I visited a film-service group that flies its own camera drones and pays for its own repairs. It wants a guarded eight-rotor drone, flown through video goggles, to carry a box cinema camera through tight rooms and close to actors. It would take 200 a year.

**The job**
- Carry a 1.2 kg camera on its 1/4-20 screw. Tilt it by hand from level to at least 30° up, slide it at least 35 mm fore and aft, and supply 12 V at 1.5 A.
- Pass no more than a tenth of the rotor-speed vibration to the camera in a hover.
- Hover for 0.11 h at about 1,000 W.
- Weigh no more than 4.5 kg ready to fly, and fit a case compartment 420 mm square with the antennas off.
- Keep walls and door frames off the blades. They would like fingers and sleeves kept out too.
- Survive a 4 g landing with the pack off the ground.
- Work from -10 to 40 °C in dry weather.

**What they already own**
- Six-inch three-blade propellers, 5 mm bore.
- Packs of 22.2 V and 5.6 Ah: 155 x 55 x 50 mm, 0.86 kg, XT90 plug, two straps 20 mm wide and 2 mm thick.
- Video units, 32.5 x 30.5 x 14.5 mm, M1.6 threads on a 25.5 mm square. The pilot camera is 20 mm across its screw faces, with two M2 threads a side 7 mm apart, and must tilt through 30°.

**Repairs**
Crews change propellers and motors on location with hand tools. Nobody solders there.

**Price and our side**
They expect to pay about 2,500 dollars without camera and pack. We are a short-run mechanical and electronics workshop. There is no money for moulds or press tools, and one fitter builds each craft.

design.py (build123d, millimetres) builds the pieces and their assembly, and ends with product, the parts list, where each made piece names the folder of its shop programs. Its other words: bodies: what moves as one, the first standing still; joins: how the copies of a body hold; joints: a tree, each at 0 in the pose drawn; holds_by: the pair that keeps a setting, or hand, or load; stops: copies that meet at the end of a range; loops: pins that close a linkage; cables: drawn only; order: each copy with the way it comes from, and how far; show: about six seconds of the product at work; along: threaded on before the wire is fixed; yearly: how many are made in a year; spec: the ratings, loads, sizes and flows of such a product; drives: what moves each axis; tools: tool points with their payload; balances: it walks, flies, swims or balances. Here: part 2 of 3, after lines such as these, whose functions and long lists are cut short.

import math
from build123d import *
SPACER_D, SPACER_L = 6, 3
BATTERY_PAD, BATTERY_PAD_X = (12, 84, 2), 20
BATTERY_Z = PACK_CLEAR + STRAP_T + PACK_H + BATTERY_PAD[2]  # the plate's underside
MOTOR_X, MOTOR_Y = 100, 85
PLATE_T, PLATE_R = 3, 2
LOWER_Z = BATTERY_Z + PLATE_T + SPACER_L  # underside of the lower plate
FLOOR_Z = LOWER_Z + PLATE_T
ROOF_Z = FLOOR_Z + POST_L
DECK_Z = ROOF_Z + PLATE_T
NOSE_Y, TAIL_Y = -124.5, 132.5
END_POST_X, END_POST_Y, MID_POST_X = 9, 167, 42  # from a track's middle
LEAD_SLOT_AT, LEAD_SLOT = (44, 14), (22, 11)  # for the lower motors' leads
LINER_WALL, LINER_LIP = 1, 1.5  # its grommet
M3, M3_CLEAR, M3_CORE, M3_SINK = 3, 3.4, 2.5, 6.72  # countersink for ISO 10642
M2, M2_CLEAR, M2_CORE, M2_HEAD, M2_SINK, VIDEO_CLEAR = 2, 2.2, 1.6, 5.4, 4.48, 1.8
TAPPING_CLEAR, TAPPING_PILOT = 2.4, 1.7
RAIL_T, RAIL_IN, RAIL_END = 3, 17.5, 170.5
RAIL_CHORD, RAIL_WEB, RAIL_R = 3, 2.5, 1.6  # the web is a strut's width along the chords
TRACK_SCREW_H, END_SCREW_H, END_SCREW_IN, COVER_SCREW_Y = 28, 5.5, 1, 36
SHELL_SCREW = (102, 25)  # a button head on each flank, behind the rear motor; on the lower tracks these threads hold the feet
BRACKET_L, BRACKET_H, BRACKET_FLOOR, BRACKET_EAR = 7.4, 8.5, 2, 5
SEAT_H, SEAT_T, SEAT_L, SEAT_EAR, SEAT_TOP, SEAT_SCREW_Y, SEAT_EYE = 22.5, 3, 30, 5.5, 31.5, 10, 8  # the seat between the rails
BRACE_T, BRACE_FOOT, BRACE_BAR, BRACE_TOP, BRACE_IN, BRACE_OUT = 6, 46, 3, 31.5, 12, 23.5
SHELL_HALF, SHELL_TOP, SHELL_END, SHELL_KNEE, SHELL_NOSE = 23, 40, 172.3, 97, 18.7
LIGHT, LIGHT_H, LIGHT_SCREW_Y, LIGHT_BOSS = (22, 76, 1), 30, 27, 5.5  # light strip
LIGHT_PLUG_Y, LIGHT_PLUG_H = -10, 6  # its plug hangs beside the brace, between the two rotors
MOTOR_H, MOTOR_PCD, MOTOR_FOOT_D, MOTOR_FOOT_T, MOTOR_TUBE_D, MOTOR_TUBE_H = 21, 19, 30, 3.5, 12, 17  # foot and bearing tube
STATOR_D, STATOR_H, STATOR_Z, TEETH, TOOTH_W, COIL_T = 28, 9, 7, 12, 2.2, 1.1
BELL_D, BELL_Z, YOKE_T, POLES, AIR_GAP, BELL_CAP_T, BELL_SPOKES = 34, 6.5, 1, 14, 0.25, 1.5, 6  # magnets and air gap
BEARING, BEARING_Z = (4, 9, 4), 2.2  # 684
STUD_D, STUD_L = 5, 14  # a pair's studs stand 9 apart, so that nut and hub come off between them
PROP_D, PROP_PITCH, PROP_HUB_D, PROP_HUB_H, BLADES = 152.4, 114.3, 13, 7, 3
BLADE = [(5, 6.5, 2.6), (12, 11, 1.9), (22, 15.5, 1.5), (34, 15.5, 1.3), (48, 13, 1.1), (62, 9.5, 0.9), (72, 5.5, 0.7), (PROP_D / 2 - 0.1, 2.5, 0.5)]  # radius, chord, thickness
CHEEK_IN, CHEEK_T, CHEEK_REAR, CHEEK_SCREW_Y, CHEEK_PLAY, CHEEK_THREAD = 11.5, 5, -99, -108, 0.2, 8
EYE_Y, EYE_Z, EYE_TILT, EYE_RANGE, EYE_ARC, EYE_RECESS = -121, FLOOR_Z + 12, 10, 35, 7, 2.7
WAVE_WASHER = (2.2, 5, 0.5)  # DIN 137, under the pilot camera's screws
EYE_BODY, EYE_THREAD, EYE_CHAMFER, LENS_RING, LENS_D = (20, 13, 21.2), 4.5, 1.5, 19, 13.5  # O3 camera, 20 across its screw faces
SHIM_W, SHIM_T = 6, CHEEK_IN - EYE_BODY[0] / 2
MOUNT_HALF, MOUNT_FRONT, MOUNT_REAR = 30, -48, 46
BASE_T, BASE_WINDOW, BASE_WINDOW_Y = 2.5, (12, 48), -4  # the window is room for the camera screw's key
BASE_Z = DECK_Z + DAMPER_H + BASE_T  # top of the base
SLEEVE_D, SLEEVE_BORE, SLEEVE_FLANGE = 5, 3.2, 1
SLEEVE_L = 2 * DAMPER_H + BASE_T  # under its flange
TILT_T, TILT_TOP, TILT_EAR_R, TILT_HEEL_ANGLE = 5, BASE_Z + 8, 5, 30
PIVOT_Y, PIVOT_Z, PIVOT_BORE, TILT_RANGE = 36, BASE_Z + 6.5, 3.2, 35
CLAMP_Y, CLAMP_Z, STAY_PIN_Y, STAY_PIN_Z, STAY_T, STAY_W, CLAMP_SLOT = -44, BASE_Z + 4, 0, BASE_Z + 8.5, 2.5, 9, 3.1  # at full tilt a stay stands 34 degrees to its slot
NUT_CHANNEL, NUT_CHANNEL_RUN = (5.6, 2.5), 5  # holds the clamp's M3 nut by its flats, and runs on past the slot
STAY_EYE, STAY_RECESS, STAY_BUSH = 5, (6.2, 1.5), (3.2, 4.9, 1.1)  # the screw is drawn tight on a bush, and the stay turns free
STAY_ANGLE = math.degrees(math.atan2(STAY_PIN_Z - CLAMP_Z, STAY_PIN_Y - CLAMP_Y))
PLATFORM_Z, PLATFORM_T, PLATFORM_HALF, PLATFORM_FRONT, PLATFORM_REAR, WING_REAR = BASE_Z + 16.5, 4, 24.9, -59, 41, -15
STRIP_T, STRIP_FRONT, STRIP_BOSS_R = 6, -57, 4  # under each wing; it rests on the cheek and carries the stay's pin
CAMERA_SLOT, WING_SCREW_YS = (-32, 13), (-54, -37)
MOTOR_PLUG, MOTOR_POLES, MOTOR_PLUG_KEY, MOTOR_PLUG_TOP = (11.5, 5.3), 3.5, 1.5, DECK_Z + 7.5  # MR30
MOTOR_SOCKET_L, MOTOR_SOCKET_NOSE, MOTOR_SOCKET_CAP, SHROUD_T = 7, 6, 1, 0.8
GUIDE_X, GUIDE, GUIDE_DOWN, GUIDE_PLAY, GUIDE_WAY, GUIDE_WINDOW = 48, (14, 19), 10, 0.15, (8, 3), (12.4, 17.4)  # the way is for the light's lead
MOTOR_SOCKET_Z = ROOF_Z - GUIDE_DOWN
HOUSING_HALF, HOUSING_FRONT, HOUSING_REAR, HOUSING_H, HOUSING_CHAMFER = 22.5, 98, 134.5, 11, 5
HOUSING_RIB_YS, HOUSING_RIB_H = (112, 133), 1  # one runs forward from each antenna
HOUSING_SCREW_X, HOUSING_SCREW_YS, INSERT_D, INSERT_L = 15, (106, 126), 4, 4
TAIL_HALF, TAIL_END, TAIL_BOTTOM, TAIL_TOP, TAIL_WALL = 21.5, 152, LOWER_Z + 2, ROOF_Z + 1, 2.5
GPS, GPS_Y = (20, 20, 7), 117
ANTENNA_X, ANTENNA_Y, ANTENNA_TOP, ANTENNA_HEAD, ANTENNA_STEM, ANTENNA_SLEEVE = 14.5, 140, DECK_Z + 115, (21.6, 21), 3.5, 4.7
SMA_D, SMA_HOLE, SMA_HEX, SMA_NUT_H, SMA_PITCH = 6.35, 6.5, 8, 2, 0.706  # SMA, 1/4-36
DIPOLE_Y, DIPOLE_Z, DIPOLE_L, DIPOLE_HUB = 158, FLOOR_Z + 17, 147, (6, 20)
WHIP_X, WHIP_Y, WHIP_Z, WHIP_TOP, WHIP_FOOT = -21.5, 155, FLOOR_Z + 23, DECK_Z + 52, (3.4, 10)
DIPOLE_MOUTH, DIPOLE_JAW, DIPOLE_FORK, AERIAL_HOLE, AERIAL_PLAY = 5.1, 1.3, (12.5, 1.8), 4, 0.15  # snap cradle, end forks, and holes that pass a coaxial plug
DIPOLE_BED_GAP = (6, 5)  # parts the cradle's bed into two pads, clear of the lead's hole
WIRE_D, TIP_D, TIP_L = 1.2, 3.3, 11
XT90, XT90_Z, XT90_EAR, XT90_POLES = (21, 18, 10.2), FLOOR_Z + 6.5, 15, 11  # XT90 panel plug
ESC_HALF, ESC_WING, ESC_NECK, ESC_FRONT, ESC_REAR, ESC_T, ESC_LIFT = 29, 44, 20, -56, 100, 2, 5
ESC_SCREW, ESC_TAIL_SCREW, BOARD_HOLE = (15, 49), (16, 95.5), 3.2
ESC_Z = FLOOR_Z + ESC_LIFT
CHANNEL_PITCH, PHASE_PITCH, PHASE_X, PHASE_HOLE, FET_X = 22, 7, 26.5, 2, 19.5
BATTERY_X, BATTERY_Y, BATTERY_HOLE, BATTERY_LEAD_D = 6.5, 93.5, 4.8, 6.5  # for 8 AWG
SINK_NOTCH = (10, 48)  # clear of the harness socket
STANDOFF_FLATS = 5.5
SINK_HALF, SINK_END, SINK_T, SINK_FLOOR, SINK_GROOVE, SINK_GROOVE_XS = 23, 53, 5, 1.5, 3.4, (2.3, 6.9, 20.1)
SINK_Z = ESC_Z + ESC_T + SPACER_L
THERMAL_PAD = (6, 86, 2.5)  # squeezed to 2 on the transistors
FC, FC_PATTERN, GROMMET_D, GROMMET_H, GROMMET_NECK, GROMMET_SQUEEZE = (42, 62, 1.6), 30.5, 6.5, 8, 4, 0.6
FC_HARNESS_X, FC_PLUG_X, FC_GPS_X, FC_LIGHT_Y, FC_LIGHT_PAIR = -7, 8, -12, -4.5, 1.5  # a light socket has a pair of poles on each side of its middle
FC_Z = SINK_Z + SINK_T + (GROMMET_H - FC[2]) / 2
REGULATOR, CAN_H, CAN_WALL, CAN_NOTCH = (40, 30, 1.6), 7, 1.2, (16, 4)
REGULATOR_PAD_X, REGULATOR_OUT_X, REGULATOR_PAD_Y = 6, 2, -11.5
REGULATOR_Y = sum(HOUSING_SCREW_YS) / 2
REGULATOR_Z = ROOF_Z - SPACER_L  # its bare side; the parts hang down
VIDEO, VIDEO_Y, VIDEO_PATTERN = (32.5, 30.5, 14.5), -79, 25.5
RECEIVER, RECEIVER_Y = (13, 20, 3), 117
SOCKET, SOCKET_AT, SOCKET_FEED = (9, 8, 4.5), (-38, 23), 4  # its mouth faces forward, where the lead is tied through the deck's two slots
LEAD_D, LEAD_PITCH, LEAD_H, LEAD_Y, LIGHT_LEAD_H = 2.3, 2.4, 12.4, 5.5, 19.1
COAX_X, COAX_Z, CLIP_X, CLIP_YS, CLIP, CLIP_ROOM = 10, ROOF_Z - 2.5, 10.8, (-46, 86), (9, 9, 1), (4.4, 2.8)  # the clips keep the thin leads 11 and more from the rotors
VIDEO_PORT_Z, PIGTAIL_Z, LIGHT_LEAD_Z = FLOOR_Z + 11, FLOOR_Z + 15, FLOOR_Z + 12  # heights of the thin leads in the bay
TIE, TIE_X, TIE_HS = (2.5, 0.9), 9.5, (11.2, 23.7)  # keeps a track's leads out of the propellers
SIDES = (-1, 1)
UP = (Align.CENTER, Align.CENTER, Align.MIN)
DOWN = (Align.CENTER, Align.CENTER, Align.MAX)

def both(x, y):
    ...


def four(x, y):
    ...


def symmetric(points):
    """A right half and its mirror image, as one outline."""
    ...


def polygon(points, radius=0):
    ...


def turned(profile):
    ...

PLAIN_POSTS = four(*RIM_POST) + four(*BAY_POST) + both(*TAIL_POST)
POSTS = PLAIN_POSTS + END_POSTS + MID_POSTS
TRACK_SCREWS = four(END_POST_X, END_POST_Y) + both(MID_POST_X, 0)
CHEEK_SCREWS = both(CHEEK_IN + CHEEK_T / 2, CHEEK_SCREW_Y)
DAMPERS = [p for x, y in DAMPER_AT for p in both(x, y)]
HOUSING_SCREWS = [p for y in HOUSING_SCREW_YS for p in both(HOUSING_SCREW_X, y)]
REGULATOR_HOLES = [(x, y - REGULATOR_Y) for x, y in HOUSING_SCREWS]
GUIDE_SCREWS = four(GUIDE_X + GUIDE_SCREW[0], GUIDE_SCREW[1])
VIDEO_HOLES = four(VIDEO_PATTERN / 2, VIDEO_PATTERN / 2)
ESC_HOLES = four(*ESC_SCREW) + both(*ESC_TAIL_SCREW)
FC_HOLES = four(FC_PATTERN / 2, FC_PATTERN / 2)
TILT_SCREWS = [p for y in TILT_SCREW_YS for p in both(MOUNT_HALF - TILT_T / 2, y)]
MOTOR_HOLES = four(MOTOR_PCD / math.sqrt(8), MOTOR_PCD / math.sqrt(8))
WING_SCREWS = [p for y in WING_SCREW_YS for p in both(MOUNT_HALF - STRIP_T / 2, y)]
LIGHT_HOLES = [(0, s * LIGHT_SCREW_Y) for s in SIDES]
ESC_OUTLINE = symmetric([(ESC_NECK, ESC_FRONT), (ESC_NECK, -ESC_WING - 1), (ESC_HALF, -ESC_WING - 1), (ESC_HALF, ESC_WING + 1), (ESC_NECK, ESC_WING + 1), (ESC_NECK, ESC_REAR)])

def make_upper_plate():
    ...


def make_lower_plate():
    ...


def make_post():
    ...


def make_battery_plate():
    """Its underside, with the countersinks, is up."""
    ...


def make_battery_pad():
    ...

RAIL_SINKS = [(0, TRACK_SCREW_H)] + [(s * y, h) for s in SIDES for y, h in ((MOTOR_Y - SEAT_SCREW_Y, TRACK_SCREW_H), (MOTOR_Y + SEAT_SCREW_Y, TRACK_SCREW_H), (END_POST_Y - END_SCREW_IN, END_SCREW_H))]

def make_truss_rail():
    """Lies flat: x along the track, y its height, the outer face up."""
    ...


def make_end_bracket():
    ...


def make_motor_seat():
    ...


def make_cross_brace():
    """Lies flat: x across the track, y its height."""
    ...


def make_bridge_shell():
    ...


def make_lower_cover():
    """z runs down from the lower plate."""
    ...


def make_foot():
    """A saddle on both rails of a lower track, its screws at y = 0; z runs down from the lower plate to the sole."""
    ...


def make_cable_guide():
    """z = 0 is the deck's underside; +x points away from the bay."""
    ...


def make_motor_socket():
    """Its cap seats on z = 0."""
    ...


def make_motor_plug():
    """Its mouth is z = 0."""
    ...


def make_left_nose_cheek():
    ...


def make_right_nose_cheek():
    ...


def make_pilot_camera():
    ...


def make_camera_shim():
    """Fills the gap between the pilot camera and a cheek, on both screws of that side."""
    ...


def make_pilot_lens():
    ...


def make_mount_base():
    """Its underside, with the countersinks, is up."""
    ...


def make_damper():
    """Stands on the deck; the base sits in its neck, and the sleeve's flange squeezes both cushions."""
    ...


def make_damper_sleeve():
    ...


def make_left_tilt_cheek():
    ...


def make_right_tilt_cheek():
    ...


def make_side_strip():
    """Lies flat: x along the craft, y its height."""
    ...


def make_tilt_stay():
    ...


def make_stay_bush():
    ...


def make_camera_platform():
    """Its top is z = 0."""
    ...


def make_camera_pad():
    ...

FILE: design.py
# ---------------------------------------------------------------- tail
def make_tail_housing():
    top, c, front = DECK_Z + HOUSING_H, HOUSING_CHAMFER, TAIL_Y + 0.3
    with BuildPart() as housing:
        with BuildSketch(Plane.XY.offset(DECK_Z)):
            add(polygon(symmetric([(HOUSING_HALF - c, HOUSING_FRONT), (HOUSING_HALF, HOUSING_FRONT + c), (HOUSING_HALF, HOUSING_REAR - 2 * c), (HOUSING_HALF - c, HOUSING_REAR)])))
        extrude(amount=HOUSING_H)
        chamfer(housing.edges().group_by(Axis.Z)[-1], 1.5)
        with BuildSketch(Plane.YZ):  # sloping brow
            add(polygon([(HOUSING_FRONT - 1, top - c - 1), (HOUSING_FRONT + c + 1, top + 1), (HOUSING_FRONT - 1, top + 1)]))
        extrude(amount=HOUSING_HALF, both=True, mode=Mode.SUBTRACT)
        with Locations(*[(x, y, DECK_Z + 4) for x, y in both(HOUSING_HALF + 1, HOUSING_FRONT + 10)]):  # scallops at the front corners
            Cylinder(4.5, HOUSING_H, align=UP, mode=Mode.SUBTRACT)
        with BuildSketch(Plane.XZ.offset(-HOUSING_RIB_YS[0])):
            with Locations(*both(ANTENNA_X, top + HOUSING_RIB_H - ANTENNA_SLEEVE / 2)):
                Circle(ANTENNA_SLEEVE / 2)
        extrude(amount=HOUSING_RIB_YS[0] - HOUSING_RIB_YS[1])
        with Locations((0, front, TAIL_BOTTOM)):  # box behind the plates
            Box(2 * TAIL_HALF, TAIL_END - front, TAIL_TOP - TAIL_BOTTOM, align=(Align.CENTER, Align.MIN, Align.MIN))
            Box(2 * (TAIL_HALF - TAIL_WALL + 0.5), TAIL_END - front - TAIL_WALL, TAIL_TOP - TAIL_BOTTOM - TAIL_WALL, align=(Align.CENTER, Align.MIN, Align.MIN), mode=Mode.SUBTRACT)
        with Locations((0, front, TAIL_TOP)):
            Box(2 * (HOUSING_HALF - c), HOUSING_REAR - front, DECK_Z - TAIL_TOP, align=(Align.CENTER, Align.MIN, Align.MIN))
        with BuildSketch(Plane.YZ):  # gusset between the antennas
            add(polygon([(front, TAIL_TOP), (TAIL_END - 2, TAIL_TOP), (HOUSING_REAR, top - 3), (front, top - 3)]))
        extrude(amount=ANTENNA_X - SMA_HEX, both=True)
        with BuildSketch(Plane.YZ):  # two jaws, between which the dipole snaps from behind
            hub, reach = DIPOLE_HUB[0] / 2, DIPOLE_Y - TAIL_END
            for s in SIDES:
                jaw = [(-reach - 1, hub), (0.3, hub), (1.8, DIPOLE_MOUTH / 2), (3.4, hub + 0.3), (3.4, hub + DIPOLE_JAW), (-reach - 1, hub + DIPOLE_JAW)]
                add(polygon([(DIPOLE_Y + u, DIPOLE_Z + s * v) for u, v in jaw]))
            with Locations((TAIL_END - 1, DIPOLE_Z)):  # the bed that it lies on
                Rectangle(reach + 1 - hub - AERIAL_PLAY, DIPOLE_HUB[0] - 1.6, align=(Align.MIN, Align.CENTER))
        extrude(amount=DIPOLE_HUB[1] / 2, both=True)
        with BuildSketch(Plane.XZ.offset(-TAIL_END)):  # the lead leaves between the bed's two pads
            with Locations((0, DIPOLE_Z)):
                Rectangle(*DIPOLE_BED_GAP)
        extrude(amount=-reach, mode=Mode.SUBTRACT)
        with Locations(*[(x, TAIL_END - 1, DIPOLE_Z) for x, _ in both(DIPOLE_FORK[0], 0)]):  # forks that keep it from sliding
            Box(DIPOLE_FORK[1], reach + 2.5, DIPOLE_HUB[0], align=(Align.CENTER, Align.MIN, Align.CENTER))
        with Locations(*[(x, DIPOLE_Y + 1, DIPOLE_Z) for x, _ in both(DIPOLE_FORK[0], 0)]):
            Box(DIPOLE_FORK[1], 4.8, 2.8, mode=Mode.SUBTRACT)
        with Locations((0, TAIL_END, DIPOLE_Z)):
            Cylinder(AERIAL_HOLE / 2, 2 * reach, rotation=(90, 0, 0), mode=Mode.SUBTRACT)
        with BuildSketch(Plane.XY.offset(WHIP_Z)):  # eye for the whip
            with Locations((WHIP_X, WHIP_Y - 1)):
                SlotOverall(WHIP_FOOT[0] + 5, WHIP_FOOT[0] + 3, rotation=90)
        extrude(amount=-WHIP_FOOT[1] + 6)
        with Locations((WHIP_X, WHIP_Y, WHIP_Z)):
            Hole(WHIP_FOOT[0] / 2 + AERIAL_PLAY)
        with Locations(*[(x, y, TAIL_TOP) for x, y in both(ANTENNA_X, ANTENNA_Y)]):
            Hole(SMA_HOLE / 2)
        with BuildSketch(Plane.XY.offset(TAIL_TOP - TAIL_WALL)):  # hexagon seats keep the jacks from turning
            with Locations(*both(ANTENNA_X, ANTENNA_Y)):
                Rectangle(2 * (TAIL_HALF - ANTENNA_X), SMA_HEX + 4)
                RegularPolygon(SMA_HEX / 2 + AERIAL_PLAY, 6, major_radius=False, mode=Mode.SUBTRACT)
        extrude(amount=-2)
        with Locations(*[(x, TAIL_END - TAIL_WALL - 2.5, XT90_Z) for x, _ in both(XT90_EAR, 0)]):
            Cylinder(3, 5, rotation=(90, 0, 0))
        with BuildSketch(Plane.XZ.offset(-TAIL_END)):  # open below, so that the plug comes out with its leads on
            with Locations((0, XT90_Z + XT90[2] / 2 + 0.3)):
                Rectangle(XT90[0] + 0.6, 2 * XT90[2], align=(Align.CENTER, Align.MAX))
            with Locations(*both(XT90_EAR, XT90_Z)):
                Circle(TAPPING_PILOT / 2)
        extrude(amount=8, mode=Mode.SUBTRACT)
        with Locations((0, GPS_Y, DECK_Z)):
            Box(GPS[0] + 1, GPS[1] + 1, GPS[2] + 1, align=UP, mode=Mode.SUBTRACT)
        with Locations((0, HOUSING_FRONT, DECK_Z)):  # way for the satellite receiver's lead
            Box(5, 20, 3, align=UP, mode=Mode.SUBTRACT)
        with Locations(*[(x, y, DECK_Z) for x, y in HOUSING_SCREWS]):
            Cylinder(INSERT_D / 2, INSERT_L + 2.5, align=UP, mode=Mode.SUBTRACT)
    return housing.part


def make_video_antenna():
    """Stands on its SMA plug."""
    length, (wide, high), plug = ANTENNA_TOP - TAIL_TOP - SMA_NUT_H, ANTENNA_HEAD, 8
    mid, half = length - high / 2 + 0.5, wide / 4
    ring = lambda z, r, turn: [Vector(r, 0, z).rotate(Axis.Z, turn + 90 * k) for k in range(4)]
    top, belt, low = ring(length, half * math.sqrt(2), 45), ring(mid, wide / 2, 0), ring(length - high + 2, half * 1.2, 45)
    facets = [top, low] + [f for cap in (top, low) for k in range(4) for f in ([cap[k - 1], cap[k], belt[k]], [belt[k - 1], belt[k], cap[k - 1]])]
    stem, sleeve = ANTENNA_STEM / 2, ANTENNA_SLEEVE / 2
    with BuildPart() as antenna:
        with BuildSketch():
            RegularPolygon(SMA_HEX / 2, 6, major_radius=False)
        extrude(amount=plug)
        Cylinder(SMA_D / 2, plug - 2, align=UP, mode=Mode.SUBTRACT)
        add(turned([(0, plug), (sleeve + 0.3, plug), (sleeve + 0.3, 13), (sleeve, 13.5), (sleeve, 21), (stem, 22), (stem, length - high - 1), (half - 1, length - high + 2), (0, length - high + 2)]))
        add(Solid(Shell([Face(Wire.make_polygon(f)) for f in facets])).fix())
    return antenna.part


def make_sma_jack():
    """z = 0 is the face of its flange."""
    with BuildPart() as jack:
        with BuildSketch():
            RegularPolygon(SMA_HEX / 2, 6, major_radius=False)
        extrude(amount=-2)
        Cylinder(SMA_D / 2, TAIL_WALL + SMA_NUT_H + 5.5, align=UP)
        Cylinder(1.5, 6, align=DOWN)
    return jack.part


def make_sma_nut():
    with BuildPart() as nut:
        with BuildSketch():
            RegularPolygon(SMA_HEX / 2, 6, major_radius=False)
            Circle(SMA_D / 2, mode=Mode.SUBTRACT)
        extrude(amount=SMA_NUT_H)
    return nut.part


def aerial_tip(end):
    return [(WIRE_D / 2, end - TIP_L), (TIP_D / 2, end - TIP_L + 1.5), (TIP_D / 2, end - 4), (TIP_D / 2 - 0.7, end), (0, end)]


def make_control_dipole():
    arm = [(DIPOLE_HUB[0] / 2, DIPOLE_HUB[1] / 2), (WIRE_D / 2, DIPOLE_HUB[1] / 2 + 2), *aerial_tip(DIPOLE_L / 2)]
    return turned([(r, -z) for r, z in arm[::-1]] + arm)


def make_control_whip():
    d, length = WHIP_FOOT
    return turned([(0, 4 - length), (d / 2, 4 - length), (d / 2, 2), (WIRE_D / 2, 4), *aerial_tip(WHIP_TOP - WHIP_Z)])


def make_battery_plug():
    """XT90 panel plug; its flange seats on y = 0. As on every XT90, the pole beside the cut corners (-x) is minus, the one at the square side plus."""
    w, l, h = XT90
    with BuildPart() as plug:
        with BuildSketch(Plane.XZ):
            add(polygon([(w / 2, -h / 2), (3 - w / 2, -h / 2), (-w / 2, 3 - h / 2), (-w / 2, h / 2 - 3), (3 - w / 2, h / 2), (w / 2, h / 2)]))
        extrude(amount=l - 4)
        with BuildSketch(Plane.XZ):
            RectangleRounded(2 * XT90_EAR + 6, h + 1.6, 2)
            with Locations(*both(XT90_EAR, 0)):
                Circle(TAPPING_CLEAR / 2, mode=Mode.SUBTRACT)
        extrude(amount=-2.5)
        with BuildSketch(Plane.XZ.offset(-2.5)):
            RectangleRounded(w - 2.4, h - 2.4, 1.5)
            with Locations(*both(XT90_POLES / 2, 0)):
                Circle(2.25, mode=Mode.SUBTRACT)
        extrude(amount=11, mode=Mode.SUBTRACT)
        with BuildSketch(Plane.XZ.offset(l - 4)):  # solder cups
            with Locations(*both(XT90_POLES / 2, 0)):
                Circle(2.7)
        extrude(amount=4)
    return plug.part


# ---------------------------------------------------------------- electronics
def board(size, holes, d):
    with BuildPart() as part:
        with BuildSketch():
            RectangleRounded(*size[:2], PLATE_R)
            with Locations(*holes):
                Circle(d / 2, mode=Mode.SUBTRACT)
        extrude(amount=size[2])
    return part.part


def make_speed_controller():
    with BuildPart() as part:
        with BuildSketch():
            add(polygon(ESC_OUTLINE, PLATE_R))
            with Locations(*ESC_HOLES):
                Circle(BOARD_HOLE / 2, mode=Mode.SUBTRACT)
            with Locations(*both(BATTERY_X, BATTERY_Y)):
                Circle(BATTERY_HOLE / 2, mode=Mode.SUBTRACT)
            with GridLocations(2 * PHASE_X, CHANNEL_PITCH, 2, 4):
                with GridLocations(0, PHASE_PITCH, 1, 3):
                    Circle(PHASE_HOLE / 2, mode=Mode.SUBTRACT)
        extrude(amount=ESC_T)
    return part.part


def make_flight_controller():
    return board(FC, FC_HOLES, GROMMET_NECK)


def make_camera_regulator():
    return board(REGULATOR, REGULATOR_HOLES, BOARD_HOLE)


def make_light_strip():
    return board(LIGHT, LIGHT_HOLES, TAPPING_CLEAR)


def make_heat_sink():
    with BuildPart() as sink:
        with BuildSketch():
            add(polygon(symmetric([(SINK_NOTCH[0] - 2, -SINK_NOTCH[1]), (SINK_NOTCH[0] + 1, -SINK_END), (ESC_NECK - 1, -SINK_END), (SINK_HALF, -ESC_WING), (SINK_HALF, ESC_WING), (ESC_NECK - 1, SINK_END)]), PLATE_R))
        extrude(amount=SINK_T)
        with BuildSketch(Plane.XY.offset(SINK_FLOOR)):
            with Locations(*[p for x in SINK_GROOVE_XS for p in both(x, 0)]):
                SlotOverall(2 * ESC_WING - 2, SINK_GROOVE, rotation=90)
            for y, length in ((0, FC_PATTERN - 9), (-32, 24), (32, 24)):
                with Locations(*both(13.5, y)):
                    RectangleRounded(7.4, length, 2)
        extrude(amount=SINK_T, mode=Mode.SUBTRACT)
        with Locations(*four(*ESC_SCREW)):
            Hole(M3_CLEAR / 2)
        with Locations(*FC_HOLES):
            Hole(M3 / 2)
    return sink.part


def make_regulator_shield():
    """Open side up; it is turned over onto the board's parts."""
    with BuildPart() as can:
        with BuildSketch():
            RectangleRounded(*REGULATOR[:2], PLATE_R)
        extrude(amount=CAN_H)
        with BuildSketch(Plane.XY.offset(CAN_WALL)):
            x, y = REGULATOR[0] / 2 - CAN_WALL, REGULATOR[1] / 2 - CAN_WALL
            u, v = (abs(c) - 3.2 for c in REGULATOR_HOLES[0])
            add(polygon(symmetric([(u, -y), (u, -v), (x, -v), (x, v), (u, v), (u, y)]), RAIL_R))
        extrude(amount=CAN_H, mode=Mode.SUBTRACT)
        with Locations((0, -REGULATOR[1] / 2, CAN_H)):  # way for the leads
            Box(CAN_NOTCH[0], 4 * CAN_WALL, CAN_NOTCH[1], align=DOWN, mode=Mode.SUBTRACT)
        with Locations(*REGULATOR_HOLES):
            Hole(M3_CLEAR / 2)
    return can.part


def block(size, radius=1):
    with BuildPart() as part:
        with BuildSketch():
            RectangleRounded(*size[:2], radius)
        extrude(amount=size[2])
    return part.part


def make_video_unit():
    with BuildPart() as unit:
        add(block(VIDEO, 2.5))
        with Locations((0, 0, VIDEO[2])):
            with GridLocations(3, 0, 7, 1):
                Box(1.5, VIDEO[1] - 6, 1, align=DOWN, mode=Mode.SUBTRACT)
        with Locations(*VIDEO_HOLES):
            Cylinder(0.8, 4, align=UP, mode=Mode.SUBTRACT)
    return unit.part


def make_camera_socket():
    with BuildPart() as socket:
        add(block((SOCKET[0] + 2, SOCKET[1] + 4, 1)))
        add(block(SOCKET, 0.4))
        with Locations((0, -SOCKET[1] / 2, 1.6)):
            Box(SOCKET[0] - 1.6, 8, SOCKET[2] - 2.2, align=UP, mode=Mode.SUBTRACT)
    return socket.part


def make_lead_clip():
    """Sticks under z = 0; its hook is open toward -x."""
    (w, h), t = CLIP_ROOM, CLIP[2]
    with BuildPart() as clip:
        with Locations((0, 0, -t)):
            add(block(CLIP))
        with BuildSketch(Plane.XZ):
            add(polygon([(w / 2, -t), (w / 2, -t - h), (0.8 - w / 2, -t - h), (-w / 2, -t - 0.9), (-w / 2 - t, -t - 1.5), (-w / 2, -2 * t - h), (w / 2 + t, -2 * t - h), (w / 2 + t, -t)]))
        extrude(amount=CLIP[1] / 4, both=True)
    return clip.part


def make_standoff():
    with BuildPart() as standoff:
        Cylinder(0.59 * STANDOFF_FLATS, ESC_LIFT, align=UP)
        chamfer(standoff.edges().filter_by(GeomType.CIRCLE), 0.08 * STANDOFF_FLATS)
        with BuildSketch():
            RegularPolygon(STANDOFF_FLATS / 2, 6, major_radius=False, rotation=30)
        extrude(amount=ESC_LIFT, mode=Mode.INTERSECT)
        Hole(M3 / 2)
    return standoff.part


def make_grommet():
    r, neck, step = GROMMET_D / 2, GROMMET_NECK / 2, (GROMMET_H - FC[2]) / 2
    return turned([(M3 / 2, 0), (r, 0), (r, step), (neck, step), (neck, GROMMET_H - step), (r, GROMMET_H - step), (r, GROMMET_H + GROMMET_SQUEEZE), (M3 / 2, GROMMET_H + GROMMET_SQUEEZE)])


def make_lead_grommet():
    """It lines a slot of the lower plate, whose underside is z = 0."""
    with BuildPart() as grommet:
        for z, high, more in ((-LINER_WALL, LINER_WALL, LINER_LIP), (0, PLATE_T, 0), (PLATE_T, LINER_WALL, LINER_LIP)):
            with BuildSketch(Plane.XY.offset(z)):
                SlotOverall(LEAD_SLOT[0] + 2 * more, LEAD_SLOT[1] + 2 * more)
                SlotOverall(LEAD_SLOT[0] - 2 * LINER_WALL, LEAD_SLOT[1] - 2 * LINER_WALL, mode=Mode.SUBTRACT)
            extrude(amount=high)
    return grommet.part


def make_cable_tie():
    """Drawn tight round the brace's cross and the leads before and behind it."""
    (band, thick), (low, high), half = TIE, TIE_HS, LEAD_Y + LEAD_D / 2 + 0.1
    with BuildPart() as tie:
        with BuildSketch(Plane.YZ):
            with Locations((0, (low + high) / 2)):
                RectangleRounded(2 * (half + thick), high - low + 2 * thick, 1.2 + thick)
                RectangleRounded(2 * half, high - low, 1.2, mode=Mode.SUBTRACT)
        extrude(amount=band / 2, both=True)
        with Locations((0, half, high - 3)):
            Box(band + 2, 3.5, 4, align=(Align.CENTER, Align.MIN, Align.CENTER))
    return tie.part


def ring(bore, d, length):
    return turned([(bore / 2, 0), (d / 2, 0), (d / 2, length), (bore / 2, length)])


# ---------------------------------------------------------------- motor and propeller
def make_motor_base():
    """The foot is z = 0, the leads leave toward +y."""
    with BuildPart() as base:
        with BuildSketch():
            Circle(MOTOR_FOOT_D / 2)
            with PolarLocations(MOTOR_FOOT_D / 2, 3, 180, 270):
                Circle(5, mode=Mode.SUBTRACT)
            with Locations(*MOTOR_HOLES):
                Circle(M3 / 2, mode=Mode.SUBTRACT)
        extrude(amount=MOTOR_FOOT_T)
        Cylinder(MOTOR_TUBE_D / 2, MOTOR_TUBE_H, align=UP)
        Cylinder(MOTOR_TUBE_D / 2 + 0.8, STATOR_Z, align=UP)
        Hole(BEARING[1] / 2 - 1)
        Cylinder(BEARING[1] / 2, BEARING_Z + BEARING[2], align=UP, mode=Mode.SUBTRACT)
        with Locations((0, 0, MOTOR_TUBE_H)):
            Cylinder(BEARING[1] / 2, BEARING[2], align=DOWN, mode=Mode.SUBTRACT)
    return base.part


def make_motor_stator():
    with BuildPart() as stator:
        with BuildSketch(Plane.XY.offset(STATOR_Z)):
            Circle(STATOR_D / 2)
            Circle(STATOR_D / 2 - 0.9, mode=Mode.SUBTRACT)
            with PolarLocations(STATOR_D / 2, TEETH, 180 / TEETH):
                Rectangle(3, 1.6, mode=Mode.SUBTRACT)
            with PolarLocations(10.2, TEETH):
                Rectangle(6.4, TOOTH_W)
            Circle(MOTOR_TUBE_D / 2 + 1.5)
            Circle(MOTOR_TUBE_D / 2, mode=Mode.SUBTRACT)
        extrude(amount=STATOR_H)
    return stator.part


def make_motor_windings():
    inner, outer = 8.6, 12.8
    with BuildPart() as coil:
        with BuildSketch(Plane.YZ.offset(inner)):
            with Locations((0, STATOR_Z + STATOR_H / 2)):
                RectangleRounded(TOOTH_W + 2 * COIL_T, STATOR_H + 3.2, 1.6)
                Rectangle(TOOTH_W, STATOR_H, mode=Mode.SUBTRACT)
        extrude(amount=outer - inner)
    with BuildPart() as windings:
        with PolarLocations(0, TEETH):
            add(coil.part)
        with Locations((0, 0, STATOR_Z - 2.4)):  # the links between the coils
            add(ring(2 * inner + 1, 2 * outer - 1, 1.4))
    return windings.part


def make_motor_bearing():
    bore, d, w = BEARING
    side = [(bore / 2, 0), (bore / 2 + 0.7, 0), (bore / 2 + 0.7, 0.3), (d / 2 - 0.7, 0.3), (d / 2 - 0.7, 0), (d / 2, 0)]
    return turned(side + [(r, w - z) for r, z in side[::-1]])


def make_motor_bell():
    r, cap, shaft, tip = BELL_D / 2, MOTOR_H - 1, BEARING[0] / 2 - 0.02, MOTOR_H + STUD_L
    with BuildPart() as bell:
        add(turned([(0, BEARING_Z + 4), (1.25, BEARING_Z + 4), (1.25, BEARING_Z), (shaft, BEARING_Z), (shaft, MOTOR_TUBE_H), (2.6, MOTOR_TUBE_H), (2.6, cap - BELL_CAP_T), (r - YOKE_T - 1.5, cap - BELL_CAP_T),
                    (r - YOKE_T, cap - 3), (r - YOKE_T, BELL_Z), (r, BELL_Z), (r, cap - 3), (r - 0.8, cap - 1.2), (r - 2.5, cap), (PROP_HUB_D / 2, cap), (PROP_HUB_D / 2, MOTOR_H),
                    (STUD_D / 2, MOTOR_H), (STUD_D / 2, tip - 0.5), (STUD_D / 2 - 0.5, tip), (0, tip)]))
        with BuildSketch(Plane.XY.offset(cap - BELL_CAP_T - 0.1)):
            with PolarLocations(0, BELL_SPOKES):
                add(polygon([(7.2, -2), (12.6, -5.4), (13.9, 0), (12.6, 5.4), (7.2, 2)]))
        extrude(amount=3, mode=Mode.SUBTRACT)
    return bell.part


def make_motor_magnets():
    with BuildPart() as magnets:
        with BuildSketch(Plane.XY.offset(STATOR_Z)):
            Circle(BELL_D / 2 - YOKE_T)
            Circle(STATOR_D / 2 + AIR_GAP, mode=Mode.SUBTRACT)
            with PolarLocations(STATOR_D / 2 + 0.7, POLES):
                Rectangle(2, 1.2, mode=Mode.SUBTRACT)
        extrude(amount=STATOR_H + 0.5)
    return magnets.part


def make_motor_shaft_screw():
    return turned([(0, 0.4), (2, 0.4), (2.6, 1), (2.6, BEARING_Z), (1.25, BEARING_Z), (1.25, BEARING_Z + 3.5), (0, BEARING_Z + 3.5)])


def make_propeller(hand):
    """Lifts toward +z as it turns anticlockwise (hand 1) or clockwise (hand -1)."""
    def section(r, chord, thick):
        angle = min(math.atan(PROP_PITCH / (2 * math.pi * r)), math.radians(38))
        place = lambda u, v: Vector(r, hand * (u * math.cos(angle) - v * math.sin(angle)), u * math.sin(angle) + v * math.cos(angle))
        lead, trail = place(chord / 2, -0.1), place(-chord / 2, -0.1)
        return Wire([Edge.make_three_point_arc(lead, place(0, 0.8 * thick), trail), Edge.make_three_point_arc(trail, place(0, -0.2 * thick - 0.1), lead)])
    blade = Solid.make_loft([section(*row) for row in BLADE])
    with BuildPart() as propeller:
        Cylinder(PROP_HUB_D / 2, PROP_HUB_H)
        with PolarLocations(0, BLADES):
            add(blade)
        Hole(STUD_D / 2 + 0.025)
    return propeller.part


# ---------------------------------------------------------------- standard screws and nuts
def screw(head, d, length, key, socket_top, socket_deep):
    with BuildPart() as part:
        add(turned([(0, -length), (0.38 * d, -length), (d / 2, 0.12 * d - length), *head, (0, head[-1][1])]))
        with BuildSketch(Plane.XY.offset(socket_top)):
            RegularPolygon(key / 2, 6, major_radius=False)
        extrude(amount=-socket_deep, mode=Mode.SUBTRACT)
    return part.part


def make_button_screw(length):
    """ISO 7380 M3"""
    return screw([(1.5, 0), (2.85, 0), (2.85, 0.25), (2.55, 0.75), (2, 1.25), (1.25, 1.65)], M3, length, 2, 1.65, 1.1)


def make_countersunk_screw(d, length):
    """ISO 10642"""
    return screw([(d / 2, -0.62 * d), (1.12 * d, 0)], d, length, 0.65 * d, 0, 0.4 * d)


def make_cap_screw(d, length):
    """ISO 4762"""
    r = 0.95 * d - 0.02 * (d < 2)
    return screw([(d / 2, 0), (r, 0), (r, 0.9 * d), (r - 0.1, d)], d, length, 1.5, d, 0.55 * d)


def make_tapping_screw(length):
    with BuildPart() as part:
        add(turned([(0, -length), (0.2, -length), (1.1, 1.76 - length), (1.1, 0), (2.1, 0), (2.1, 1.05), (1.4, 1.83), (0, 1.83)]))
        with Locations((0, 0, 1.83)):
            Box(2, 0.5, 1, align=DOWN, mode=Mode.SUBTRACT)
            Box(0.5, 2, 1, align=DOWN, mode=Mode.SUBTRACT)
    return part.part


def make_lock_nut(d, flats, body, high):
    """ISO 10511"""
    with BuildPart() as nut:
        with BuildSketch():
            RegularPolygon(flats / 2, 6, major_radius=False)
        extrude(amount=body)
        add(turned([(0, body), (0.47 * flats, body), (0.47 * flats, high - 0.6), (0.4 * flats, high), (0, high)]))
        Hole(d / 2)
    return nut.part


# ---------------------------------------------------------------- places
FLIP = Rot(0, 180, 0)
TRACKS = [Pos(s * MOTOR_X, 0, LOWER_Z) * FLIP for s in SIDES] + [Pos(s * MOTOR_X, 0, DECK_Z) for s in SIDES]
HALVES = [track * Rot(0, 0, turn) for track in TRACKS for turn in (0, 180)]
FEET = [half * Pos(0, SHELL_SCREW[0], 0) for half in HALVES[:4]]
MOTORS = [half * Pos(0, -MOTOR_Y, SEAT_H) * FLIP for half in HALVES]
ROTORS = [f"{end} {side} {level} rotor" for level in ("lower", "upper") for side in ("left", "right") for end in ("front", "rear")]
HANDS = [-1, 1, 1, -1, 1, -1, -1, 1]  # each pair, and each neighbour, turns the other way
PROPS = [Pos((motor * Pos(0, 0, MOTOR_H + PROP_HUB_H / 2)).position) * Rot(0, 0, 180 * (k % 4 in (1, 2))) for k, motor in enumerate(MOTORS)]
RAIL = Plane((RAIL_IN, 0, 0), (0, 1, 0), (1, 0, 0)).location
EYE = Pos(0, EYE_Y, EYE_Z) * Rot(-EYE_TILT, 0, 0)
GUIDES = [Pos(s * GUIDE_X, 0, 0) * Rot(0, 0, 90 - 90 * s) for s in SIDES]
STAY_MID = ((CLAMP_Y + STAY_PIN_Y) / 2, (CLAMP_Z + STAY_PIN_Z) / 2)
STAY_WAY = Vector(0, 1, 0).rotate(Axis.X, STAY_ANGLE)


def sideways(side, x, y, z):
    """z points outward on that side."""
    return Pos(side * x, y, z) * Rot(0, side * 90, 0)


def on(points, z, turn=Rot()):
    return [Pos(x, y, z) * turn for x, y in points]


if __name__ == "__main__":
    post, rail, bracket, seat, brace = make_post(), make_truss_rail(), make_end_bracket(), make_motor_seat(), make_cross_brace()

    shell, cover, foot, light, guide, battery_pad = make_bridge_shell(), make_lower_cover(), make_foot(), make_light_strip(), make_cable_guide(), make_battery_pad()
    base, stator, windings, bearing = make_motor_base(), make_motor_stator(), make_motor_windings(), make_motor_bearing()
    bell, magnets, shaft_screw = make_motor_bell(), make_motor_magnets(), make_motor_shaft_screw()
    anticlockwise, clockwise = make_propeller(1), make_propeller(-1)
    strip, stay, bush, damper, sleeve = make_side_strip(), make_tilt_stay(), make_stay_bush(), make_damper(), make_damper_sleeve()
    antenna, jack, sma_nut, grommet, thermal_pad = make_video_antenna(), make_sma_jack(), make_sma_nut(), make_grommet(), block(THERMAL_PAD)
    button = {length: make_button_screw(length) for length in (6, 10, 12, 16, 18, 20)}
    lead_grommet, tie, clip, shim, motor_socket, motor_plug = make_lead_grommet(), make_cable_tie(), make_lead_clip(), make_camera_shim(), make_motor_socket(), make_motor_plug()
    sunk, small_sunk = {length: make_countersunk_screw(M3, length) for length in (6, 8, 30)}, {length: make_countersunk_screw(M2, length) for length in (6, 8)}
    cap2, cap16, tapping6, tapping9 = make_cap_screw(M2, 8), make_cap_screw(1.6, 6), make_tapping_screw(6.5), make_tapping_screw(9.5)
    nut3, nut5, wave_washer = make_lock_nut(M3, 5.5, 2.4, 4), make_lock_nut(STUD_D, 8, 4.7, 6.2), ring(*WAVE_WASHER)
    standoff, spacer, insert = make_standoff(), ring(3.2, SPACER_D, SPACER_L), turned([(1.5, -INSERT_L), (INSERT_D / 2, -INSERT_L), (INSERT_D / 2, 0), (1.5, 0)])
    assembly = Compound(children=[
        Pos(0, 0, LOWER_Z) * make_lower_plate(),  # Lower plate-1
        Pos(0, 0, ROOF_Z) * make_upper_plate(),  # Upper plate-1
        *[p * post for p in on(POSTS, FLOOR_Z)],  # Post
        *[p * button[10] for p in on(PLAIN_POSTS + CHEEK_SCREWS, LOWER_Z, FLIP) + on(PLAIN_POSTS + CHEEK_SCREWS, DECK_Z)],  # Plate screw with thread lock
        Pos(0, 0, BATTERY_Z + PLATE_T) * FLIP * make_battery_plate(),  # Battery plate-1
        *[p * battery_pad for p in on(both(BATTERY_PAD_X, 0), BATTERY_Z - BATTERY_PAD[2])],  # Battery pad
        *[p * lead_grommet for p in on(four(*LEAD_SLOT_AT), LOWER_Z)],  # Lead grommet
        *[half * RAIL * rail for half in HALVES],  # Truss rail
        *[half * Pos(0, -END_POST_Y, 0) * bracket for half in HALVES],  # End bracket
        *[half * Pos(0, -MOTOR_Y, SEAT_H) * seat for half in HALVES],  # Motor seat
        *[track * Rot(90, 0, 0) * brace for track in TRACKS],  # Cross brace
        *[track * Pos(x * TIE_X, 0, 0) * tie for track, x in zip(TRACKS, (-1, 1, 1, -1))],  # Cable tie
        *[half * RAIL * p * sunk[8] for half in HALVES for p in on(RAIL_SINKS, RAIL_T)],  # Rail screw with thread lock
        *[track * p * button[12] for track in TRACKS for p in on(TRACK_SCREWS[:4], BRACKET_FLOOR) + on(TRACK_SCREWS[4:], BRACE_BAR)],  # Track screw with thread lock
        *[track * cover for track in TRACKS[:2]],  # Lower cover
        *[p * foot for p in FEET],  # Foot
        *[p * sideways(s, SHELL_HALF, 0, SHELL_SCREW[1]) * button[6] for p in FEET for s in SIDES],  # Foot screw with thread lock
        *[track * shell for track in TRACKS[2:]],  # Bridge shell
        *[half * sideways(1, SHELL_HALF, s * COVER_SCREW_Y, TRACK_SCREW_H) * sunk[6] for half in HALVES for s in SIDES],  # Cover screw with thread lock
        *[track * sideways(s, SHELL_HALF, *SHELL_SCREW) * button[6] for track in TRACKS[2:] for s in SIDES],  # Shell screw with thread lock
        *[track * Pos(0, 0, LIGHT_H) * light for track in TRACKS],  # Light strip
        *[track * p * tapping6 for track in TRACKS for p in on(LIGHT_HOLES, LIGHT_H, FLIP)],  # Light screw
        *[motor * base for motor in MOTORS],  # Motor base
        *[motor * stator for motor in MOTORS],  # Motor stator
        *[motor * windings for motor in MOTORS],  # Motor windings
        *[motor * Pos(0, 0, z) * bearing for motor in MOTORS for z in (BEARING_Z, MOTOR_TUBE_H - BEARING[2])],  # Motor bearing
        *[motor * bell for motor in MOTORS],  # Motor bell
        *[motor * magnets for motor in MOTORS],  # Motor magnets
        *[motor * shaft_screw for motor in MOTORS],  # Motor shaft screw
        *[motor * p * button[6] for motor in MOTORS for p in on(MOTOR_HOLES, -SEAT_T, FLIP)],  # Motor screw with thread lock
        *[p * anticlockwise for p, hand in zip(PROPS, HANDS) if hand > 0],  # Propeller CCW
        *[p * clockwise for p, hand in zip(PROPS, HANDS) if hand < 0],  # Propeller CW
        *[motor * Pos(0, 0, MOTOR_H + PROP_HUB_H) * nut5 for motor in MOTORS],  # Propeller nut
        Plane((-CHEEK_IN, 0, 0), (0, -1, 0), (-1, 0, 0)).location * make_left_nose_cheek(),  # Left nose cheek-1
        Plane((CHEEK_IN, 0, 0), (0, 1, 0), (1, 0, 0)).location * make_right_nose_cheek(),  # Right nose cheek-1
        EYE * make_pilot_camera(),  # Pilot camera-1
        EYE * Pos(0, -EYE_BODY[1] / 2 - 4, 0) * Rot(90, 0, 0) * make_pilot_lens(),  # Pilot lens-1
        *[EYE * sideways(s, CHEEK_IN - SHIM_T, 0, -EYE_ARC / 2) * shim for s in SIDES],  # Camera shim
        *[EYE * sideways(s, CHEEK_IN + CHEEK_T - EYE_RECESS, 0, z) * wave_washer for s in SIDES for z in (0, -EYE_ARC)],  # Pilot camera washer
        *[EYE * sideways(s, CHEEK_IN + CHEEK_T - EYE_RECESS + WAVE_WASHER[2], 0, z) * cap2 for s in SIDES for z in (0, -EYE_ARC)],  # Pilot camera screw
        Pos(0, 0, BASE_Z) * FLIP * make_mount_base(),  # Mount base-1
        *[p * sleeve for p in on(DAMPERS, DECK_Z)],  # Damper sleeve
        *[p * damper for p in on(DAMPERS, DECK_Z)],  # Damper
        *[p * button[18] for p in on(DAMPERS, ROOF_Z, FLIP)],  # Damper screw
        *[p * nut3 for p in on(DAMPERS, DECK_Z + SLEEVE_L + SLEEVE_FLANGE)],  # Damper nut
        Plane((-MOUNT_HALF, 0, 0), (0, 1, 0), (1, 0, 0)).location * make_left_tilt_cheek(),  # Left tilt cheek-1
        Plane((MOUNT_HALF, 0, 0), (0, -1, 0), (-1, 0, 0)).location * make_right_tilt_cheek(),  # Right tilt cheek-1
        *[p * small_sunk[6] for p in on(TILT_SCREWS, BASE_Z - BASE_T, FLIP)],  # Tilt cheek screw with thread lock
        Pos(0, 0, PLATFORM_Z) * make_camera_platform(),  # Camera platform-1
        *[Plane((s * (MOUNT_HALF - STRIP_T / 2), 0, 0), (0, 1, 0), (1, 0, 0)).location * strip for s in SIDES],  # Side strip
        *[p * small_sunk[8] for p in on(WING_SCREWS, PLATFORM_Z)],  # Wing screw with thread lock
        Pos(0, 0, PLATFORM_Z) * make_camera_pad(),  # Camera pad-1
        *[sideways(s, MOUNT_HALF, PIVOT_Y, PIVOT_Z) * button[10] for s in SIDES],  # Pivot screw with thread lock
        *[Plane((s * MOUNT_HALF, *STAY_MID), STAY_WAY, (s, 0, 0)).location * stay for s in SIDES],  # Tilt stay
        *[sideways(s, MOUNT_HALF, STAY_PIN_Y, STAY_PIN_Z) * bush for s in SIDES],  # Stay bush
        *[sideways(s, MOUNT_HALF + STAY_BUSH[2], STAY_PIN_Y, STAY_PIN_Z) * button[6] for s in SIDES],  # Stay screw with thread lock
        *[sideways(s, MOUNT_HALF + STAY_T, CLAMP_Y, CLAMP_Z) * button[12] for s in SIDES],  # Clamp screw
        *[sideways(-s, TILT_T - NUT_CHANNEL[1] - MOUNT_HALF, CLAMP_Y, CLAMP_Z) * Rot(0, 0, 30) * nut3 for s in SIDES],  # Clamp nut
        *[p * Pos(0, 0, ROOF_Z) * guide for p in GUIDES],  # Cable guide
        *[p * Pos(0, s * LEAD_Y, MOTOR_SOCKET_Z) * motor_socket for p in GUIDES for s in SIDES],  # Motor socket
        *[p * Pos(0, s * LEAD_Y, MOTOR_SOCKET_Z + MOTOR_SOCKET_L) * motor_plug for p in GUIDES for s in SIDES],  # Motor plug
        *[Pos(s * CLIP_X, y, ROOF_Z) * Rot(0, 0, 90 - 90 * s) * clip for y in CLIP_YS for s in SIDES],  # Lead clip
        *[p * tapping9 for p in on(GUIDE_SCREWS, DECK_Z)],  # Guide screw
        Pos(*SOCKET_AT, DECK_Z) * make_camera_socket(),  # Camera power socket-1
        make_tail_housing(),  # Tail housing-1
        *[p * insert for p in on(HOUSING_SCREWS, DECK_Z, FLIP)],  # Housing insert
        Pos(0, GPS_Y, DECK_Z + 1) * block(GPS),  # Satellite receiver-1
        *[p * jack for p in on(both(ANTENNA_X, ANTENNA_Y), TAIL_TOP - TAIL_WALL)],  # Antenna jack
        *[p * sma_nut for p in on(both(ANTENNA_X, ANTENNA_Y), TAIL_TOP)],  # Antenna jack nut
        *[p * antenna for p in on(both(ANTENNA_X, ANTENNA_Y), TAIL_TOP + SMA_NUT_H)],  # Video antenna
        sideways(1, 0, DIPOLE_Y, DIPOLE_Z) * make_control_dipole(),  # Control dipole-1
        Pos(WHIP_X, WHIP_Y, WHIP_Z) * make_control_whip(),  # Control whip-1
        Pos(0, TAIL_END, XT90_Z) * make_battery_plug(),  # Battery plug-1
        *[Pos(x, y, XT90_Z) * Rot(-90, 0, 0) * tapping9 for x, y in both(XT90_EAR, TAIL_END + 2.5)],  # Plug screw
        Pos(0, REGULATOR_Y, REGULATOR_Z) * FLIP * make_camera_regulator(),  # Camera regulator-1
        Pos(0, REGULATOR_Y, REGULATOR_Z - REGULATOR[2] - CAN_H) * make_regulator_shield(),  # Regulator shield-1
        *[p * button[20] for p in on(HOUSING_SCREWS, REGULATOR_Z - REGULATOR[2] - CAN_H, FLIP)],  # Housing screw with thread lock
        *[p * spacer for p in on(HOUSING_SCREWS, REGULATOR_Z) + on(four(*ESC_SCREW), LOWER_Z - SPACER_L) + on(four(*ESC_SCREW), ESC_Z + ESC_T)],  # Spacer
        *[p * standoff for p in on(ESC_HOLES, FLOOR_Z)],  # Standoff
        Pos(0, 0, ESC_Z) * make_speed_controller(),  # Speed controller-1
        *[p * thermal_pad for p in on(both(FET_X, 0), SINK_Z - THERMAL_PAD[2])],  # Thermal pad
        Pos(0, 0, SINK_Z) * make_heat_sink(),  # Heat sink-1
        *[p * sunk[30] for p in on(four(*ESC_SCREW), BATTERY_Z, FLIP)],  # Stack screw
        *[p * button[16] for p in on(both(*ESC_TAIL_SCREW), LOWER_Z, FLIP)],  # Board screw
        *[p * nut3 for p in on(four(*ESC_SCREW), SINK_Z + SINK_T) + on(both(*ESC_TAIL_SCREW), ESC_Z + ESC_T)],  # Stack nut
        Pos(0, 0, FC_Z) * make_flight_controller(),  # Flight controller-1
        *[p * grommet for p in on(FC_HOLES, SINK_Z + SINK_T)],  # Grommet
        *[p * button[12] for p in on(FC_HOLES, SINK_Z + SINK_T + GROMMET_H)],  # Controller screw with thread lock
        Pos(0, VIDEO_Y, FLOOR_Z) * make_video_unit(),  # Video unit-1
        *[Pos(0, VIDEO_Y, 0) * p * cap16 for p in on(VIDEO_HOLES, LOWER_Z, FLIP)],  # Video screw with thread lock
        Pos(0, RECEIVER_Y, FLOOR_Z) * block(RECEIVER),  # Control receiver-1
    ])


# ---------------------------------------------------------------- product
def copies(name, first, last=None):
    return [f"{name}-{k}" for k in range(first, (last or first) + 1)]


def way(place, x, y, z):
    return [round(v, 6) for v in (place * Pos(x, y, z)).position - place.position]


def put(names, direction=(0, 0, 1), travel=30):
    return {"put": names, "from": list(direction), "travel": travel}


def cable(d, corners, finish="black rubber"):
    """Straight runs between the corners, bent at a little over three diameters."""
    points = [Vector(c) for c in corners]
    ways = [(b - a).normalized() for a, b in zip(points, points[1:])]
    through = [(points[0], ways[0])]
    for corner, a, b in zip(points[1:], ways, ways[1:]):
        turn = math.radians(a.get_angle(b))
        r = d * (3.25 if turn > 0.6 else 6)
        reach = r * math.tan(turn / 2)
        through.append((corner - a * reach, a))
        if turn > 0.6:
            through.append((corner + (b - a).normalized() * r * (1 / math.cos(turn / 2) - 1), (a + b).normalized()))
        through.append((corner + b * reach, b))
    through.append((points[-1], ways[-1]))
    return {"d": d, "finish": finish, "through": [["frame", [round(v, 2) for v in p], [round(v, 3) for v in w]] for p, w in through]}


def twin(corners):
    """A lead and its return, side by side."""
    across, strands = Vector(1, 1, 0.01), {s: [] for s in SIDES}
    for body, point, heading in cable(1.2, corners)["through"]:
        across = (across - Vector(heading) * across.dot(Vector(heading))).normalized()
        for s in SIDES:
            strands[s].append([body, [round(v, 2) for v in Vector(point) + across * (s * 0.45)], heading])
    return [{"d": 0.9, "finish": "black rubber", "through": through} for through in strands.values()]


def phase_leads(side, end, upper, k):
    """From a motor's foot between the rails and out under the inner rail: a lower one through the plate to its pad, an upper one to its plug, and on from the socket."""
    level = lambda h: DECK_Z + h if upper else LOWER_Z - h
    x, z, foot, pad = MOTOR_X + (1 - k) * LEAD_PITCH, level(LEAD_H + k * LEAD_PITCH), level(SEAT_H - 2), ESC_TOP + LEAD_D / 2
    run = [(x, MOTOR_Y - MOTOR_FOOT_D / 2, foot), (x, 58, foot), (x, 24, z), (x, LEAD_Y, z)]
    pole, hump, joint = GUIDE_X + (1 - k) * MOTOR_POLES, LEAD_HUMP + k * LEAD_PITCH, (PHASE_X, CHANNEL_PITCH * (0.5 if upper else 1.5) + (1 - k) * PHASE_PITCH, pad)
    if upper:
        runs = [run + [(76, LEAD_Y, z), (63, LEAD_Y, hump), (pole, LEAD_Y, hump), (pole, LEAD_Y, MOTOR_PLUG_TOP)], [(pole, LEAD_Y, MOTOR_SOCKET_Z - MOTOR_SOCKET_CAP), (pole, LEAD_Y, pad), joint]]
    else:
        runs = [run + [(58 - 3 * k, LEAD_Y, z), (41 - 3 * k, 21 - 1.5 * k, pad), joint]]
    return [cable(LEAD_D, [(side * x, end * y, z) for x, y, z in run]) for run in runs]


def light_lead(side, upper):
    """It lies on the front motor's leads, inside their tie, and rises to its plug beside the brace."""
    level = lambda h: DECK_Z + h if upper else LOWER_Z - h
    top, tied, hump = FC_TOP, level(LIGHT_LEAD_H), LEAD_HUMP + LIGHT_LEAD_H - LEAD_H
    if upper:
        run = [(FC[0] / 2, FC_LIGHT_Y + FC_LIGHT_PAIR, top), (26, FC_LIGHT_Y + FC_LIGHT_PAIR, top), (34, 0, LIGHT_LEAD_Z), (GUIDE_X, 0, LIGHT_LEAD_Z), (GUIDE_X, 0, hump), (57, -LEAD_Y, hump), (63, -LEAD_Y, hump), (76, -LEAD_Y, tied)]
    else:
        run = [(FC[0] / 2, FC_LIGHT_Y - FC_LIGHT_PAIR, top), (27, FC_LIGHT_Y - FC_LIGHT_PAIR, top), (32, -12, FLOOR_Z + 13), (32, -12, FLOOR_Z + 6), (36.5, -12.5, FLOOR_Z + 1.5), (37.5, -12, LOWER_Z - 3), (48, -LEAD_Y, tied)]
    run += [(MOTOR_X - 7, -LEAD_Y, tied), (MOTOR_X, LIGHT_PLUG_Y, tied), (MOTOR_X, LIGHT_PLUG_Y, level(LIGHT_H - LIGHT_PLUG_H))]
    return twin([(side * x, y, z) for x, y, z in run])


def camera_lead(side, colour):
    """One 24 AWG core from its own outlet pad on the regulator (12 V on the left, ground on the right) to the deck's socket. The two lie one over the other in the clip."""
    start, lane, apart = side * REGULATOR_OUT_X, -COAX_X - 1.7, side * 0.65
    high, low, pole = COAX_Z + apart, ROOF_Z - 6 + apart, [c + apart for c in SOCKET_AT]
    return cable(1.2, [(start, *REGULATOR_PADS), (start, 99.5, REGULATOR_PADS[1]), (start - 2, 95.5, high), (lane, 94, high), (lane, 44, high), (-26, 35, low), (*pole, low), (*pole, DECK_Z)], colour)


def track_steps(t):
    """One track is built aside, with its motors and propellers. The second rail floats 0.3 in the brace until the seats and brackets are screwed to the first."""
    a, b, up, down = 2 * t + 1, 2 * t + 2, way(TRACKS[t], 0, 0, 1), way(TRACKS[t], 0, 0, -1)
    out = {n: way(HALVES[n - 1], 1, 0, 0) for n in (a, b)}
    steps = [put(copies("Cross brace", t + 1), up), put(copies("Truss rail", a, b), up, 40), put(copies("Rail screw with thread lock", 7 * a - 6), out[a], 12)]
    for n, (first, last) in ((a, (7 * a - 5, 7 * a - 3)), (b, (7 * a - 2, 7 * a))):
        steps += [put([f"Motor seat-{n}", f"End bracket-{n}"], up, 40), put(copies("Rail screw with thread lock", first, last), out[a], 12)]
    steps += [put(copies("Rail screw with thread lock", 7 * b - 6, 7 * b), out[b], 12)]
    for n in (a, b):
        steps += [put([f"{part}-{n}" for part in MOTOR_FIXED + MOTOR_TURNING] + copies("Motor bearing", 2 * n - 1, 2 * n), down, 40)]
    steps += [put(copies("Motor screw with thread lock", 8 * t + 1, 8 * t + 8), up, 15)]
    steps += [{"put": copies("Cable tie", t + 1), "in_place": "tied"}]
    return steps + [put(PROPELLERS[a - 1:b], down), put(copies("Propeller nut", a, b), down, 15)]


def stand_post(screw, point):
    """The screw is held up through the lower plate, and the post is run on to it by its knurl."""
    return [put([screw], BELOW, 40), put(copies("Post", 1 + min(range(len(POSTS)), key=lambda k: math.dist(POSTS[k], point))), travel=12)]


def on_its_screw(screw, ring, direction):
    """A small washer or bush is slid on to its screw, and goes in with it."""
    return [{"group": ring, "steps": [put([screw]), put([ring], [-v for v in direction], 10)]}, put([f"@{ring}"], direction, 15)]


def fit_nose_cheek(name, n, out):
    """The screws stand through the cheek and carry the shim."""
    screws = [step for k in (2 * n - 1, 2 * n) for step in on_its_screw(f"Pilot camera screw-{k}", f"Pilot camera washer-{k}", out)]
    return [{"group": name, "steps": [put([f"{name}-1"]), *screws, put(copies("Camera shim", n), [-v for v in out], 10)]}, put([f"@{name}"], out)]


def fit_feet(t):
    """The two feet of a lower track, each with a screw into either rail."""
    return [put(copies("Foot", 2 * t + 1, 2 * t + 2), BELOW, 45),
            *[put([f"Foot screw with thread lock-{2 * n + k}"], way(HALVES[n], s, 0, 0), 10) for n in (2 * t, 2 * t + 1) for k, s in enumerate(SIDES, 1)]]


def fit_track(t):
    up, cover = way(TRACKS[t], 0, 0, 1), f"Lower cover-{t + 1}" if t < 2 else f"Bridge shell-{t - 1}"
    down, screws = [-v for v in up], copies("Track screw with thread lock", 6 * t + 1, 6 * t + 6)
    feet = [tuple((TRACKS[t] * Pos(x, y)).position)[:2] for x, y in TRACK_SCREWS]
    return [
        {"group": f"track {t + 1}", "steps": track_steps(t)}, put([f"@track {t + 1}"], up, 60),
        *([step for screw, foot in zip(screws, feet) for step in stand_post(screw, foot)] if t < 2 else [put(screws, up, 40)]),
        {"group": f"cover {t + 1}", "steps": [put([cover], down), put(copies("Light strip", t + 1), down, 35), put(copies("Light screw", 2 * t + 1, 2 * t + 2), down, 35)]},
        put([f"@cover {t + 1}"], up, 45),
        *[put(copies("Cover screw with thread lock", 2 * n + 1, 2 * n + 2), way(HALVES[n], 1, 0, 0), 10) for n in (2 * t, 2 * t + 1)],
        *(fit_feet(t) if t < 2 else [])]


def made(material, finish, folder):
    return {"folder": folder, "material": material, "finish": finish}


def unit(name, material, finish, grams, **more):
    return {"bought": name, "material": material, "finish": finish, "grams": grams, **more}


def thread(male, d, pitch, start, end):
    return {"male": male, "d": d, "pitch": pitch, "from": list(start), "to": list(end)}


def fastener(name, finish="stainless steel"):
    return {"bought": name, "finish": finish}


MOTOR = "sensorless brushless outrunner motor 2809, 1600 KV, 25.2 V 45 A, shaft 5"
MOTOR_CONNECTOR = "MR30 keyed three-pole motor plug and socket, 30 A"
VIDEO_SET = "HD pilot camera of the O3 video set, fed by the video unit"
MOTOR_FIXED, MOTOR_TURNING = ["Motor base", "Motor stator", "Motor windings"], ["Motor bell", "Motor magnets", "Motor shaft screw"]
PROPELLERS = [f"Propeller {'CCW' if hand > 0 else 'CW'}-{HANDS[:k + 1].count(hand)}" for k, hand in enumerate(HANDS)]
CARBON = "phenolic laminate"
ALLOY, SOFT_ALLOY, BRASS, SHEET_RUBBER, ACETAL = "aluminium 7075-T6", "aluminium 6061-T6", "brass C360", "rubber EPDM", "acetal (POM)"
ANODISED, WEAVE, NYLON, RUBBER, MASK = "#454547 anodised aluminium", "#505052 plastic", "#4a4a4c plastic", "#222224 rubber", "#17181a plastic"
BELOW, LEFT, RIGHT, BEHIND = (0, 0, -1), (-1, 0, 0), (1, 0, 0), (0, 1, 0)
PLAIN = len(PLAIN_POSTS)
FC_TOP = FC_Z + FC[2] + 1.5
ESC_TOP = ESC_Z + ESC_T
LEAD_HUMP = MOTOR_PLUG_TOP + 3.3 * LEAD_D
CLAMPS = [(1, -1, "left", "Left tilt cheek-1"), (2, 1, "right", "Right tilt cheek-1")]
CAMERA_AT = [0, sum(CAMERA_SLOT) / 2, PLATFORM_Z]
REGULATOR_PADS = (REGULATOR_Y + REGULATOR_PAD_Y, REGULATOR_Z - REGULATOR[2] - 0.8)

product = {
    "name": "Guarded coaxial X8 octocopter, cinelifter FPV drone",
    "yearly": 200,
    "balances": True,
    "pieces": {
        "Lower plate": made(CARBON, WEAVE, "lower_plate"),
        "Upper plate": made(CARBON, WEAVE, "upper_plate"),
        "Post": made(SOFT_ALLOY, ANODISED, "post"),
        "Battery plate": made(CARBON, WEAVE, "battery_plate"),
        "Battery pad": made(SHEET_RUBBER, RUBBER, "battery_pad"),
        "Truss rail": made(ALLOY, ANODISED, "truss_rail"),
        "End bracket": made(ALLOY, ANODISED, "end_bracket"),
        "Motor seat": made(ALLOY, ANODISED, "motor_seat"),
        "Cross brace": made(ALLOY, ANODISED, "cross_brace"),
        "Lower cover": made("PA12", NYLON, "lower_cover"),
        "Foot": made("PA12", NYLON, "foot"),
        "Bridge shell": made("PA12", NYLON, "bridge_shell"),
        "Light strip": made("FR4", MASK, "light_strip"),
        "Left nose cheek": made(ALLOY, ANODISED, "left_nose_cheek"),
        "Right nose cheek": made(ALLOY, ANODISED, "right_nose_cheek"),
        "Camera shim": made(ACETAL, "black plastic", "camera_shim"),
        "Mount base": made(CARBON, "#2e2e30 plastic", "mount_base"),
